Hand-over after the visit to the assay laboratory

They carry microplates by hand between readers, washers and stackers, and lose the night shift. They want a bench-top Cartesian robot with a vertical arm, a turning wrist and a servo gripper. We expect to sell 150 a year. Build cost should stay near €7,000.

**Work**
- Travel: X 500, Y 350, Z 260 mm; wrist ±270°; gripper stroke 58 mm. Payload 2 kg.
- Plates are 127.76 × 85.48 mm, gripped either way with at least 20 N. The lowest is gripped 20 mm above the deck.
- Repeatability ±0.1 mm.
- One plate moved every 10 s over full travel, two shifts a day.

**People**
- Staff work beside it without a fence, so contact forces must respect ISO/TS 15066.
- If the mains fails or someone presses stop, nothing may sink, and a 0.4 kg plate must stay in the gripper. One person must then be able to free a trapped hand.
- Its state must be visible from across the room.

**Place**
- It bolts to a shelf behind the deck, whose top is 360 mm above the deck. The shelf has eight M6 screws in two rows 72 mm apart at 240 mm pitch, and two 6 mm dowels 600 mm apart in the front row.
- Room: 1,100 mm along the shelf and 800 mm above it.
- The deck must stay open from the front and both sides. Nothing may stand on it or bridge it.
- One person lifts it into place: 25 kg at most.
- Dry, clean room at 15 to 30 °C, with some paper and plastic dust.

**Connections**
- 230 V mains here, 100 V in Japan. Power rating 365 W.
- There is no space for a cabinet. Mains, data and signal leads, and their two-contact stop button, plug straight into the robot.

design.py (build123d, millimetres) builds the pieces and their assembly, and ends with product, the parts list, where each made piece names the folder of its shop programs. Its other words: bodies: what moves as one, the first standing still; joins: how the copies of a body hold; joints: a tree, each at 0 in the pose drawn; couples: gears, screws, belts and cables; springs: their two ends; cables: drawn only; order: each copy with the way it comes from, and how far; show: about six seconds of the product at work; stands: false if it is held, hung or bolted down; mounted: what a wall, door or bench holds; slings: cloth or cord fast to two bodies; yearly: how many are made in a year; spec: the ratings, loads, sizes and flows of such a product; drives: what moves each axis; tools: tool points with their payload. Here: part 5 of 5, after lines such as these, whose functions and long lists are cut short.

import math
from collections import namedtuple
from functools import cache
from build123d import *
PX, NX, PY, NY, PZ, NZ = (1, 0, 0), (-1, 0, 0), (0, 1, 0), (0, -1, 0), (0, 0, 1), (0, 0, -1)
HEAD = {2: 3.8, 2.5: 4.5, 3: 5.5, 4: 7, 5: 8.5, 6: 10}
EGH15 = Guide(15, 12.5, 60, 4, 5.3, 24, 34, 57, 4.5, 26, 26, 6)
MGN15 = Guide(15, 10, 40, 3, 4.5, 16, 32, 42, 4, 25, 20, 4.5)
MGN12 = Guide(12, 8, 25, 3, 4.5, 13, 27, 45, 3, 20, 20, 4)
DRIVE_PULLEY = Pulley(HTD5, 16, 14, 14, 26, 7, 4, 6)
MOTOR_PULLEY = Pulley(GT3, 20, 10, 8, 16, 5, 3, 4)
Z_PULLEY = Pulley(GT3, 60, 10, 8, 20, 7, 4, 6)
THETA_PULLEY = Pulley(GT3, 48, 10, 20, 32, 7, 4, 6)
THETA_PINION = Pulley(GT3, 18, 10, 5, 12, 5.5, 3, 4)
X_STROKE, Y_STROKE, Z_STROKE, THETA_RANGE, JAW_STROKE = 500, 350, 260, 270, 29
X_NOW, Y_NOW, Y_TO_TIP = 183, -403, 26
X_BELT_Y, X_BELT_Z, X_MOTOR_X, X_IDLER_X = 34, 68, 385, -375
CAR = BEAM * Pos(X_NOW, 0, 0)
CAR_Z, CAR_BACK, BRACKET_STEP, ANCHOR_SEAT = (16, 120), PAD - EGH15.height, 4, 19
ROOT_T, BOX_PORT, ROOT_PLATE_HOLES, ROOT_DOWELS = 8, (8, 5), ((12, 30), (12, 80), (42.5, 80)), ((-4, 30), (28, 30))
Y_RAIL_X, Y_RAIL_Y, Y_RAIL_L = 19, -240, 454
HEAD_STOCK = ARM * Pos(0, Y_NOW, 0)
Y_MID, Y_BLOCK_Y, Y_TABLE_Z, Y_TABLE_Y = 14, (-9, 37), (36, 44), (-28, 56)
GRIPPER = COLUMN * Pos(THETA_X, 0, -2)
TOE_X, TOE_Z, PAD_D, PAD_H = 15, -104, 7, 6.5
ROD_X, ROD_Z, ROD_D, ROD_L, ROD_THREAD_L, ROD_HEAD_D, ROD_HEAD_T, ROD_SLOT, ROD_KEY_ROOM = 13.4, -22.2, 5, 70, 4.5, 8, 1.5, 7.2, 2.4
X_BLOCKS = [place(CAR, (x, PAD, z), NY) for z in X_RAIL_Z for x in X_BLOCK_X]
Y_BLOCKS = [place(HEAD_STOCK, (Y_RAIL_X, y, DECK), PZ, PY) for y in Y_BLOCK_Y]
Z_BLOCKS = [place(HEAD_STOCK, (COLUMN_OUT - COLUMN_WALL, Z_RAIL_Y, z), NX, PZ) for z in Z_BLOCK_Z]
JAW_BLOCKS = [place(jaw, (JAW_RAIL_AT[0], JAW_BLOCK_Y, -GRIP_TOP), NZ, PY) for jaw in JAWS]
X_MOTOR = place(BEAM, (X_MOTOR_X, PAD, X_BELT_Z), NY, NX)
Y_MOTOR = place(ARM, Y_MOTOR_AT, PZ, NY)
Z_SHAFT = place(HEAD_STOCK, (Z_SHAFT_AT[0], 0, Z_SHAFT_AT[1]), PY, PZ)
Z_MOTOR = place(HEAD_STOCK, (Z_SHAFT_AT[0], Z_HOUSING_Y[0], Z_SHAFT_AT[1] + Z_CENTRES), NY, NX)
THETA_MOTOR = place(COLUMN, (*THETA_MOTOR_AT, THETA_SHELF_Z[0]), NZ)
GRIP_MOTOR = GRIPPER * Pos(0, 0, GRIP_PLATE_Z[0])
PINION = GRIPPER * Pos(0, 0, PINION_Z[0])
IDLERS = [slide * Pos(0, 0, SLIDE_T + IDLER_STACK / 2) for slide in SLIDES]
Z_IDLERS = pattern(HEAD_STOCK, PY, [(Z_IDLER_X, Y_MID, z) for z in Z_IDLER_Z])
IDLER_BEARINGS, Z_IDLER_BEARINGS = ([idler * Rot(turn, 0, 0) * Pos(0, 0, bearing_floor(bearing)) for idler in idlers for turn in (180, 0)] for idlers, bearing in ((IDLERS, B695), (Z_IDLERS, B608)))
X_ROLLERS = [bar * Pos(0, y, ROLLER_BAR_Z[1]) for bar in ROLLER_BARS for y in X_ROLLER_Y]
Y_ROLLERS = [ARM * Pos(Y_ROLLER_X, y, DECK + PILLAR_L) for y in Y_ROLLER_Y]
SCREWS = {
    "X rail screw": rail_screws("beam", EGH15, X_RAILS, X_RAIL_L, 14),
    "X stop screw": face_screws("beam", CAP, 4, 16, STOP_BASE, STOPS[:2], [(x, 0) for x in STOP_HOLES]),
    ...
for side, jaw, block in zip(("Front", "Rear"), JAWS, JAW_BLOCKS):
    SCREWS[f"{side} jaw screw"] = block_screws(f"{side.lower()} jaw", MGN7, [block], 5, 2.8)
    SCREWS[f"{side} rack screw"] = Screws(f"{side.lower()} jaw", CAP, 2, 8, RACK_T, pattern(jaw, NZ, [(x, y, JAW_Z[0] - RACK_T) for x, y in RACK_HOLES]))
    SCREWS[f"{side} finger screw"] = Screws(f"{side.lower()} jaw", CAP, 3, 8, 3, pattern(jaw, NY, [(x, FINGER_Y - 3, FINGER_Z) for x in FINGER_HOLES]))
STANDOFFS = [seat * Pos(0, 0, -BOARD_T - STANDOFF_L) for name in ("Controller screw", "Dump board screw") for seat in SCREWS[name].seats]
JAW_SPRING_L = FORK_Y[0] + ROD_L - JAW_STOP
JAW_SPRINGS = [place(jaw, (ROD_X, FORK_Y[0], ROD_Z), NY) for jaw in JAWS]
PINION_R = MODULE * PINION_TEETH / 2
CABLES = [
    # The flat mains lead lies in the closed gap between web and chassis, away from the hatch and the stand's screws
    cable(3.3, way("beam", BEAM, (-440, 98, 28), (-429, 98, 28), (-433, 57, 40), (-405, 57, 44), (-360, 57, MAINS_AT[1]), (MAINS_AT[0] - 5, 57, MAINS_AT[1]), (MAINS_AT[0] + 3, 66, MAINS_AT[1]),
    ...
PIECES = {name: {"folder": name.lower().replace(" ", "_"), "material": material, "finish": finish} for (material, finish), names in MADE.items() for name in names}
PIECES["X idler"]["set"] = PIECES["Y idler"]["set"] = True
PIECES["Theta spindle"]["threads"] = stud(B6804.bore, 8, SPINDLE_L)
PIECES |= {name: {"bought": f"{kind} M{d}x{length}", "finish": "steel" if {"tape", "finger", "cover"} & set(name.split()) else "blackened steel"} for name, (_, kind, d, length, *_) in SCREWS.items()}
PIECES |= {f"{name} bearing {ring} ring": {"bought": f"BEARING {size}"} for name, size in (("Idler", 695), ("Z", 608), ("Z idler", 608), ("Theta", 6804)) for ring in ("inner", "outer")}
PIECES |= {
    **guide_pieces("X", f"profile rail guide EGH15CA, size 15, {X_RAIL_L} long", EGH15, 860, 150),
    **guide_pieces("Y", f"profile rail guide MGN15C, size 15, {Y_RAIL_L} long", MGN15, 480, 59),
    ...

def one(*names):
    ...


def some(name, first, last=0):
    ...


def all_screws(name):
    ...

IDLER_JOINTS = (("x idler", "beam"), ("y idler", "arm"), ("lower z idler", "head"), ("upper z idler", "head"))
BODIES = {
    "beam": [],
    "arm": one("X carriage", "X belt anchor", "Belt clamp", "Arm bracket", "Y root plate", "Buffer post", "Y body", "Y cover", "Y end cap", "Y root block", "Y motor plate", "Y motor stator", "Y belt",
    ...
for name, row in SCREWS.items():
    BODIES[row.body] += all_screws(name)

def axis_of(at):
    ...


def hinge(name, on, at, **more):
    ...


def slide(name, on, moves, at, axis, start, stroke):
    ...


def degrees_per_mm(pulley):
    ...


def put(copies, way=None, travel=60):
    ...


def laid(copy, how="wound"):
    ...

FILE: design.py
def driven(*names):
    """One step for the screws of each name that point one way."""
    steps = []
    for name in names:
        ways = [axis_of(seat) for seat in SCREWS[name].seats]
        for way in [way for k, way in enumerate(ways) if way not in ways[:k]]:
            steps += put([copy for copy, own in zip(all_screws(name), ways) if own == way], way, SCREWS[name].length + 16)
    return steps


def group(name, *steps):
    return [{"group": name, "steps": [step for part in steps for step in part]}]


def rings(name, k):
    return [f"{name} bearing inner ring-{k}", f"{name} bearing outer ring-{k}"]


def tensioner_group(k, axis, way):
    ends = [(n, axis_of(IDLER_BEARINGS[n - 1])) for n in (2 * k - 1, 2 * k)]
    first, second = [put(rings("Idler", n), side, 10) for n, side in ends]
    return group(f"idler {k}", put(f"{axis} idler-1"), put(f"Idler flange-{k}", way, 10), first, put(f"Idler spacer-{k}", way, 15), second) + group(
        f"tensioner {k}", put(f"Idler slide-{k}"), put(f"Idler shim-{2 * k - 1}", way, 10), put(f"@idler {k}", way, 30), put(f"Idler shim-{2 * k}", way, 10), driven(f"{axis} idler screw, thread lock"))


def z_idler_group(k):
    return group(f"z idler {k}", put(f"Z idler-{k}"), put(rings("Z idler", 2 * k), PY, 10), put(f"Z idler shim-{k}", NY, 15), put(rings("Z idler", 2 * k - 1), NY, 10), put(f"Z idler sleeve-{k}", NY, 30))


def motor_group(axis, at, pulley, set_screw):
    front = axis_of(at)
    return group(f"{axis} motor", put(one(f"{axis} motor stator", f"{axis} motor rotor")), put(pulley, front, 35), driven(set_screw),
                 put(f"{axis} motor plate-1", front), driven(f"{axis} motor screw, thread lock"))


def rail_driven(axis, guide, blocks, shift):
    """The rail's free screws, then those under its blocks, which are run aside for them."""
    step, = driven(f"{axis} rail screw")
    hidden = [copy for copy, seat in zip(step["put"], SCREWS[f"{axis} rail screw"].seats)
              if any((seat.position - block.position).length < guide.block_l / 2 + HEAD[guide.screw] for block in blocks)]
    aside = {copy: shift for copy in some(f"{axis} guide block", 1, len(blocks))}
    return [step | {"put": [copy for copy in step["put"] if copy not in hidden]}, step | {"put": hidden, "aside": aside}]


def jaw_steps(k, side, way):
    """The jaw comes in through the mouth, and steps sideways onto its block. The rod, with its spring on it, is laid into the fork and screwed home."""
    rail_screws, block = some("Jaw rail screw", 4 * k - 3, 4 * k), f"Jaw guide block-{k}"
    return [*put([f"Jaw rail-{k}", block], NZ), *put(rail_screws[2:], NZ), put(rail_screws[:2], NZ)[0] | {"aside": {block: [0, -way * JAW_STROKE, 0]}},
            {"put": [f"Jaw-{k}"], "path": [[0, 0, -1], [5 * way, 0, 0], [0, 90 * way, 0]]}, *driven(f"{side} jaw screw"),
            {"put": [f"@spring {k}"], "path": [[0, way * (ROD_THREAD_L + 0.2), 0], [0, 0, -60]]}, *put(f"Rack-{k}", NZ), *driven(f"{side} rack screw")]


def copies_in(steps):
    return [copy for step in steps for copy in (copies_in(step["steps"]) if "group" in step else step["put"]) if copy[0] != "@"]


Z_DRIVE = [
    *z_idler_group(1), *z_idler_group(2), *motor_group("Z", Z_MOTOR, "Motor pulley-2", "Z motor set screw"),
    *group("z drive", put("Z drive housing-1"), put("Z lift pulley-1", PZ), put("Z shaft-1", NY, 110), put("Cross pin-1", PZ), put(rings("Z", 1), NY), put(rings("Z", 2), PY),
           put("@z idler 1", PX), put("@z idler 2", PX), driven("Z idler screw, thread lock"), put(one("Z brake", "Z brake disc"), PY), driven("Brake screw"),
           put("@Z motor", NY, 80), put("Z reduction pulley-1", NY), driven("Z wheel set screw"), laid("Z stage belt-1"), driven("Z motor plate screw")),
    *group("z plate", put("Z plate-1"), put("@z drive", NX), driven("Z housing screw"), put("Z shelf-1", NX), driven("Z shelf screw")),
]
Z_RUN_DOWN = {"aside": {copy: [0, 0, -60] for copy in copies_in(Z_DRIVE) + some("Z guide block", 1, 2) + all_screws("Z block screw")}}
ORDER = [
    *group("electronics", put("Chassis-1"), put(some("Standoff", 1, len(STANDOFFS)) + ["Earth stud-1"], NY, 20), put(some("Clinch nut", 1, 4), PZ, 10),
           put(one("Power supply 48 V", "Power supply 24 V", "Dump resistor", "Thermal cut-out", "Mains grommet", "Controller board", "Dump board", "Earth lug"), PY),
           driven("Supply screw", "Controller screw", "Dump board screw"), put("Earth nut-1", PY, 20)),
    *tensioner_group(1, "X", NY), *tensioner_group(2, "Y", PZ),
    *motor_group("X", X_MOTOR, "Drive pulley-1", "X pulley set screw"), *motor_group("Y", Y_MOTOR, "Motor pulley-1", "Y pulley set screw"),
    *motor_group("Theta", THETA_MOTOR, "Theta motor pulley-1", "Theta motor set screw"),
    *motor_group("Gripper", GRIP_MOTOR, "Pinion-1", "Pinion set screw"),
    *group("gripper drive", put("@Gripper motor"), put("Plate grommet-1", PZ, 10)),
    *group("x carriage", put("X carriage-1"), put(one("Dowel", "Diamond pin"), NY, 15)),
    *group("y carriage", put("Y carriage-1"), put(["Dowel-2", "Diamond pin-2"], PX, 15)),
    *group("root block", put("Y root block-1"), put("Y seal roller-1", PZ), put("Y roller axle-1", PZ)),
    *group("root plate", put("Y root plate-1"), put("Buffer post-1", NY), driven("Buffer post screw"), put("Y buffer-2", NY, 15)),
    *group("y shelf", put("Y idler shelf-1"), put("Y tip plate-1", NY), put("Tip plate screw-1", NY)),
    *group("y body", put("Y body-1"), put(["Y rail-1"] + some("Y guide block", 1, 2), PZ, 90), rail_driven("Y", MGN15, Y_BLOCKS, [0, 150, 0]), put("@root plate", PY), driven("Rail box screw")),
    *group("arm", put("Arm bracket-1"), put(["Dowel-3", "Diamond pin-3"], NY, 15), put("@root block", NY), driven("Root block screw"), put("@y body", NY, 80),
           driven("Arm root screw", "Root plate screw, thread lock"), [{"put": ["@Y motor"], "path": [[0, -ROOT_T - 1, 0], [0, 0, 110]]}], driven("Y motor plate screw"),
           put(some("Board spacer", 1, 4), PZ, 15), put("Interface board-1", PZ, 100), driven("Y board screw"), put("@y carriage", PZ, 70), driven("Y block screw"),
           laid("Y cable carrier-1", "threaded"), driven("Y carrier foot screw", "Y carrier head screw"), put("Y belt arm-1", PZ), driven("Belt arm screw"),
           put("@y shelf", NY), put("Tip plate screw-2", NY), driven("Y shelf screw"), put("Y buffer-1", PY, 7), put("@tensioner 2", PZ), laid("Y belt-1"), put("Belt clamp-2", PX, 15), driven("Y clamp screw"),
           put("Belt spring-1", NY, 30), driven("Y tension screw", "Y slide screw"), put("Roller pillar-1", PZ, 100), put("Y seal roller-2", PZ), put("Y roller axle-2", PZ),
           laid("Y tape seal-1", "threaded"), put("Y tape clamp-1", NX, 5), driven("Y tape screw")),
    *group("spring 1", put("Spring rod-1"), put("Jaw spring-1", PY, 80)), *group("spring 2", put("Spring rod-2"), put("Jaw spring-2", NY, 80)),
    *group("gripper", put("Gripper body-1"), put("Cable grommet-1", NZ), jaw_steps(1, "Front", -1), jaw_steps(2, "Rear", 1), put("@gripper drive", NZ), driven("Gripper plate screw"),
           put("Gripper lid-1", NZ), driven("Gripper lid screw"), put("Short dowel-2", PZ, 15), put("Theta spindle-1", PZ), driven("Wrist screw, thread lock")),
    *group("wrist", put("Theta housing-1"), put(rings("Theta", 1), NZ, 20), put("Theta sleeve-1", PZ, 70), put(rings("Theta", 2), PZ, 20), put("@gripper", NZ, 110),
           put("Theta pulley-1", PZ), put("Locknut-1", PZ), driven("Theta pulley set screw")),
    *group("theta drive", put("Theta shelf-1"), put("@Theta motor", NZ, 20), driven("Theta plate screw")),
    *Z_DRIVE,
    *group("top block", put("Z top block-1"), put("Z buffer-1", NZ, 15)),
    *group("column", put("Z column-1"), put("@wrist", PX), driven("Theta housing screw"), put("@theta drive", PZ), driven("Theta shelf screw"), laid("Theta belt-1"),
           put(one("Slip ring", "Slip ring core"), PZ), driven("Slip ring screw"), put("Theta top-1", PX), driven("Theta top screw"), put("Lamp board-1", NZ, 20), driven("Lamp board screw"),
           put(["Z rail-1"] + some("Z guide block", 1, 2), NX), rail_driven("Z", MGN12, Z_BLOCKS, [0, 0, -220]), put("Short dowel-1", NX), put(some("Z belt anchor", 1, 2) + ["Stop block-3"], NX),
           driven("Z stop screw"), put("Z anchor screw-1", NX), put("Z buffer-2", PZ, 15), put("@z plate", NX), driven("Z block screw"),
           laid("Z lift belt-1", "threaded"), put("Belt clamp-3", NX, 30), put("Belt clamp-4", PZ), [driven("Z clamp screw")[0] | Z_RUN_DOWN],
           put("@top block", PZ), driven("Top block screw"), put("Belt spring-2", PZ, 30), driven("Z tension screw"), [put("Z anchor screw-2", NX)[0] | Z_RUN_DOWN],
           put(some("Board spacer", 5, 8), PZ, 15), [{"put": ["Interface board-2"], "path": [[0, 0, 3], [-60, 0, 0]]}], driven("Z board screw")),
    *group("connector cap", put("X connector cap-1"), put("Socket housing-1", NX), driven("Socket housing screw"),
           put(one("Mains inlet", "Ethernet socket", "Serial socket", "Stop and IO socket"), NX), driven("Socket screw"), put("Earth lug-3", PX), put("Earth screw-2", PX)),
    *group("holder", put("Carrier holder-1"), put("Z grommet-1", NX, 10), put("Brake release button-1", NX, 20), put("Button nut-1", PX, 20)),
    *group("back cover", put("X back cover-1"), put("Encoder battery-1", NY), put(some("Battery screw", 1, 2), PY, 22)),
    *group("battery cover", put("X back cover-2"), put("Release battery-1", NY), put(some("Battery screw", 3, 4), PY, 22)),
    *put("X body-1"), *put("@electronics", NX, 800), *driven("Chassis screw"), *put("Earth lug-2", PZ), *put("Earth screw-1", PZ),
    *put(["X rail-1"] + some("X guide block", 1, 2), NY), *put(["X rail-2"] + some("X guide block", 3, 4), NY), *rail_driven("X", EGH15, X_BLOCKS, [-250, 0, 0]),
    *put(some("Stop block", 1, 2) + ["X tension block-1"], NY), *driven("X stop screw", "Tension block screw"), *put("X buffer-1", PX, 15), *put("X buffer-2", NX, 15),
    *put("@X motor", PX, 100), *driven("X motor plate screw"), *put("@tensioner 1", NY), *laid("X belt-1"), *put("X belt anchor-1", NY), *put("Belt clamp-1", NY), *driven("X clamp screw"),
    *put("X belt spring-1", NX), *driven("X tension screw", "X slide screw"), *put("@x carriage", NY), *driven("X block screw", "X anchor screw, thread lock"),
    *put("Roller bar-1", NX), *put("Roller bar-2", PX), *driven("Roller bar screw"), *put(some("X seal roller", 1, 2), NX), *put(some("X seal roller", 3, 4), PX), *put(some("X roller axle", 1, 4), PZ, 90),
    *laid("X tape seal-1", "threaded"), *put("@arm", NY), *driven("Bracket screw, thread lock"), *put("Tape strip-1", NX, 20), *put("Tape strip-2", PX, 20), *driven("X tape screw"),
    *put("X front cover-1", NX, 900), *driven("Front cover screw"), *laid("X cable carrier-1", "threaded"), *driven("X carrier foot screw", "X carrier head screw"),
    *put("X top cover-1", PZ), *put("X end cap-1", PX), *put("@connector cap", NX), *driven("X cap screw"), *put("@back cover", PY), *put("@battery cover", PY), *driven("Back cover screw"),
    *put("Y cover-1", PZ), *driven("Y cover screw"), *put("Y end cap-1", NY), *driven("Y cap screw"),
    *put("@column", PX, 160), *driven("Z plate screw, thread lock"), *put(some("Board spacer", 9, 16), PX, 15), *put(["Interface board-3", "Gripper board-1"], PX), *driven("Theta board screw", "Gripper board screw"),
    *put("@holder", NX), *driven("Carrier holder screw"),
    *put("Z cover-1", PZ, 260), *driven("Z cover screw"),
    *put("Cable arch-1", PZ, 160), *driven("Arch head screw", "Arch ear screw"), *laid("Z cable carrier-1", "threaded"), *driven("Z carrier foot screw", "Z carrier head screw"),
    *put(some("Carrier nut", 1, 2), NY, 10), *put("Status lens-1", PX), *put("Theta cover-1", PX, 90), *driven("Theta cover screw"),
    *put("Finger-1", NY), *put("Finger-2", PY), *driven("Front finger screw", "Rear finger screw"), *put(some("Finger pad", 1, 2), PY, 15), *put(some("Finger pad", 3, 4), NY, 15),
]

product = {
    "name": "Collaborative Cartesian robot with vertical arm and servo gripper",
    "yearly": 150,
    "pieces": PIECES,
    "bodies": BODIES,
    "joins": [[copy, "Chassis-1", "press"] for copy in some("Standoff", 1, len(STANDOFFS)) + some("Clinch nut", 1, 4) + ["Earth stud-1"]]
    + [[f"{pin}-{k}", f"{axis} carriage-1", "press"] for pin in ("Dowel", "Diamond pin") for k, axis in enumerate("XY", 1)]
    + [["Cable grommet-1", "Gripper body-1", "press"], ["Plate grommet-1", "Gripper motor plate-1", "press"], ["Z grommet-1", "Carrier holder-1", "press"]]
    + [[f"{pin}-3", "Arm bracket-1", "press"] for pin in ("Dowel", "Diamond pin")] + [["Short dowel-1", "Z column-1", "press"], ["Short dowel-2", "Gripper body-1", "press"]]
    + [[copy, f"{axis} idler-1", "press"] for k, axis in enumerate("XY", 1) for copy in some("Idler bearing outer ring", 2 * k - 1, 2 * k)]
    + [[f"{axis} idler-1", f"Idler flange-{k}", "stake"] for k, axis in enumerate("XY", 1)]
    + [[f"Z idler bearing {ring} ring-{k}", f"{seat}-{(k + 1) // 2}", "press"] for k in range(1, 5) for ring, seat in (("outer", "Z idler"), ("inner", "Z idler sleeve"))]
    + [["Cross pin-1", seat, "press"] for seat in one("Z shaft", "Z lift pulley")] + [["Mains grommet-1", "Chassis-1", "press"]]
    + [[f"{name}-{k}", seat, "press"] for k in (1, 2) for name, seat in (("Z bearing inner ring", "Z shaft-1"), ("Theta bearing outer ring", "Theta housing-1"))],
    "joints": [
        slide("x", "beam", "arm", CAR * Pos(0, CAR_BACK, X_BELT_Z), PX, -X_STROKE / 2 - X_NOW, X_STROKE),
        slide("y", "arm", "head", HEAD_STOCK * Pos(Y_RAIL_X, Y_MID, Y_TABLE_Z[0]), PY, -Y_TO_TIP, Y_STROKE),
        slide("z", "head", "column", Z_BLOCKS[0], PZ, 0, Z_STROKE),
        hinge("theta", "column", GRIPPER, moves="wrist", range=[-THETA_RANGE, THETA_RANGE]),
        slide("grip", "wrist", "front jaw", JAW_BLOCKS[0], PY, 0, JAW_STROKE),
        slide("rear jaw", "wrist", "rear jaw", JAW_BLOCKS[1], NY, 0, JAW_STROKE),
        hinge("pinion", "wrist", PINION), hinge("x rotor", "beam", X_MOTOR), hinge("y rotor", "arm", Y_MOTOR), hinge("z rotor", "head", Z_MOTOR),
        hinge("z shaft", "head", Z_SHAFT), hinge("theta rotor", "column", THETA_MOTOR),
        *[hinge(name, on, at) for (name, on), at in zip(IDLER_JOINTS, IDLERS + Z_IDLERS)],
        *[hinge(f"{axis} roller {k}", on, at) for axis, on, places in (("x", "beam", X_ROLLERS), ("y", "arm", Y_ROLLERS)) for k, at in enumerate(places, 1)],
    ],
    "couples": [
        {"follows": "x rotor", "drive": "x", "ratio": -degrees_per_mm(DRIVE_PULLEY), "between": ["Drive pulley-1", "X belt anchor-1"], "belt": "X belt-1"},
        {"follows": "x idler", "drive": "x rotor", "between": ["X idler-1", "Drive pulley-1"], "belt": "X belt-1"},
        {"follows": "y rotor", "drive": "y", "ratio": degrees_per_mm(MOTOR_PULLEY), "between": ["Motor pulley-1", "Y belt arm-1"], "belt": "Y belt-1"},
        {"follows": "y idler", "drive": "y rotor", "between": ["Y idler-1", "Motor pulley-1"], "belt": "Y belt-1"},
        {"follows": "z shaft", "drive": "z", "ratio": degrees_per_mm(DRIVE_PULLEY), "between": ["Z lift pulley-1", "Z belt anchor-1"], "belt": "Z lift belt-1"},
        {"follows": "z rotor", "drive": "z shaft", "ratio": -Z_PULLEY.teeth / MOTOR_PULLEY.teeth, "between": ["Motor pulley-2", "Z reduction pulley-1"], "belt": "Z stage belt-1"},
        {"follows": "theta rotor", "drive": "theta", "ratio": -THETA_PULLEY.teeth / THETA_PINION.teeth, "between": ["Theta motor pulley-1", "Theta pulley-1"], "belt": "Theta belt-1"},
        {"follows": "pinion", "drive": "grip", "ratio": math.degrees(1 / PINION_R), "between": ["Pinion-1", "Rack-1"]},
        {"follows": "rear jaw", "drive": "pinion", "ratio": math.radians(PINION_R), "between": ["Rack-2", "Pinion-1"]},
    ],
    "drives": [
        {"joint": "x", "by": one("X motor stator", "X motor rotor"), "rated": 50, "peak": 150, "speed": 1500},
        {"joint": "y", "by": one("Y motor stator", "Y motor rotor"), "rated": 33, "peak": 99, "speed": 1500},
        {"joint": "z", "by": one("Z motor stator", "Z motor rotor"), "rated": 72, "peak": 215, "speed": 500, "brake": True},  # the brake is on the Z shaft, behind the first belt stage
        {"joint": "theta", "by": one("Theta motor stator", "Theta motor rotor"), "rated": 0.5, "peak": 1.5, "speed": 360},
        {"joint": "grip", "by": one("Gripper motor stator", "Gripper motor rotor"), "rated": 40, "peak": 90, "speed": 50},  # 0.025 N m x 8 x 0.9: 20 N on each jaw, to which its spring adds 7 to 11
    ],
    "tools": [{"on": "Gripper body-1", "at": list((GRIPPER * Pos(0, 0, TOE_Z)).position), "payload_kg": 2}],
    # Each cable carrier rolls on its bend between two bodies, and never comes taut
    "slings": [["X cable carrier-1", "beam", "arm"], ["Y cable carrier-1", "arm", "head"], ["Z cable carrier-1", "head", "column"]],
    "springs": [{"copy": f"Jaw spring-{k}", "from": [f"{side} jaw", list(at.position)], "to": ["wrist", list((at * Pos(0, 0, JAW_SPRING_L)).position)]}
                for k, (side, at) in enumerate(zip(("front", "rear"), JAW_SPRINGS), 1)],
    # Mains 90 to 264 V, 365 W: fused inlet to both supplies, and the plug is the disconnect; earth to its own stud on the chassis, and to lugs on the X body and the connector cap.
    # 48 V, 6.3 A, of which the controller draws 5 A at most: supply to the controller, for its logic (12 V, 5 V, 3.3 V), and through two monitored, soft-starting transistor switches, one for each stop channel, to four three-phase bridges.
    # The dump board hangs on that bus, with a thermal cut-out in series with its resistor.
    # 24 V, 2.7 A: supply to the controller, for its I/O, the gripper board (1 A) and the Z brake (0.4 A), whose return both stop channels switch. The 3.6 V cell keeps the encoders counting.
    # X motor (5.3 A, 16 A peak: 4 x 1 mm2, plug of 23 A) and its encoder: two cables from the controller.
    # Y and Z (2.7 A, 8 A peak), theta (1.6 A, 4.8 A peak) and the brake: the motor trunk, two flat chain cables of 6 x 0.5 mm2 with plugs of 8.5 A, which the carriers bend at 12 times their thickness.
    # Their encoders, 24 V and the gripper's RS-485: the signal trunk, a flat cable of 4 x 0.25 mm2 and a screened one of four pairs. Each link's interface board takes off its own motor, encoder and brake and passes the rest on.
    # The gripper board drives the lamp, and the gripper motor and its encoder through the slip ring, in whose core the gripper's lead is plugged.
    # The two-channel stop button plugs into the D-sub 25. The processor reads it and brakes the axes; after 0.45 s either channel alone cuts the bus, shorts the X and Y windings and sets the brake; the gripper keeps its grip.
    # The release button on the head frees the Z brake for as long as it is held, also after a stop: it closes the brake's return in the head.
    # Without mains a relay on the controller, which the 24 V supply otherwise holds open, puts the release battery on the brake's feed alone; it gives current only while the button is held.
    "cables": CABLES,
    "order": ORDER,
    "show": [
        {"move": {"grip": 24}, "seconds": 0.5},
        {"move": {"z": 150}, "seconds": 0.8},
        {"move": {"x": -380, "y": 220, "theta": 180}, "seconds": 1.5},
        {"move": {"z": 0}, "seconds": 0.8},
        {"move": {"grip": 0}, "seconds": 0.5},
        {"move": {"z": 100}, "seconds": 0.6},
        {"move": {"x": 0, "y": 0, "theta": 0, "z": 0}, "seconds": 1.5},
    ],
    "stands": False,
    "mounted": ["X body-1"],
    "spec": {"grams": 23000, "volts": 230, "watts": 365},
}
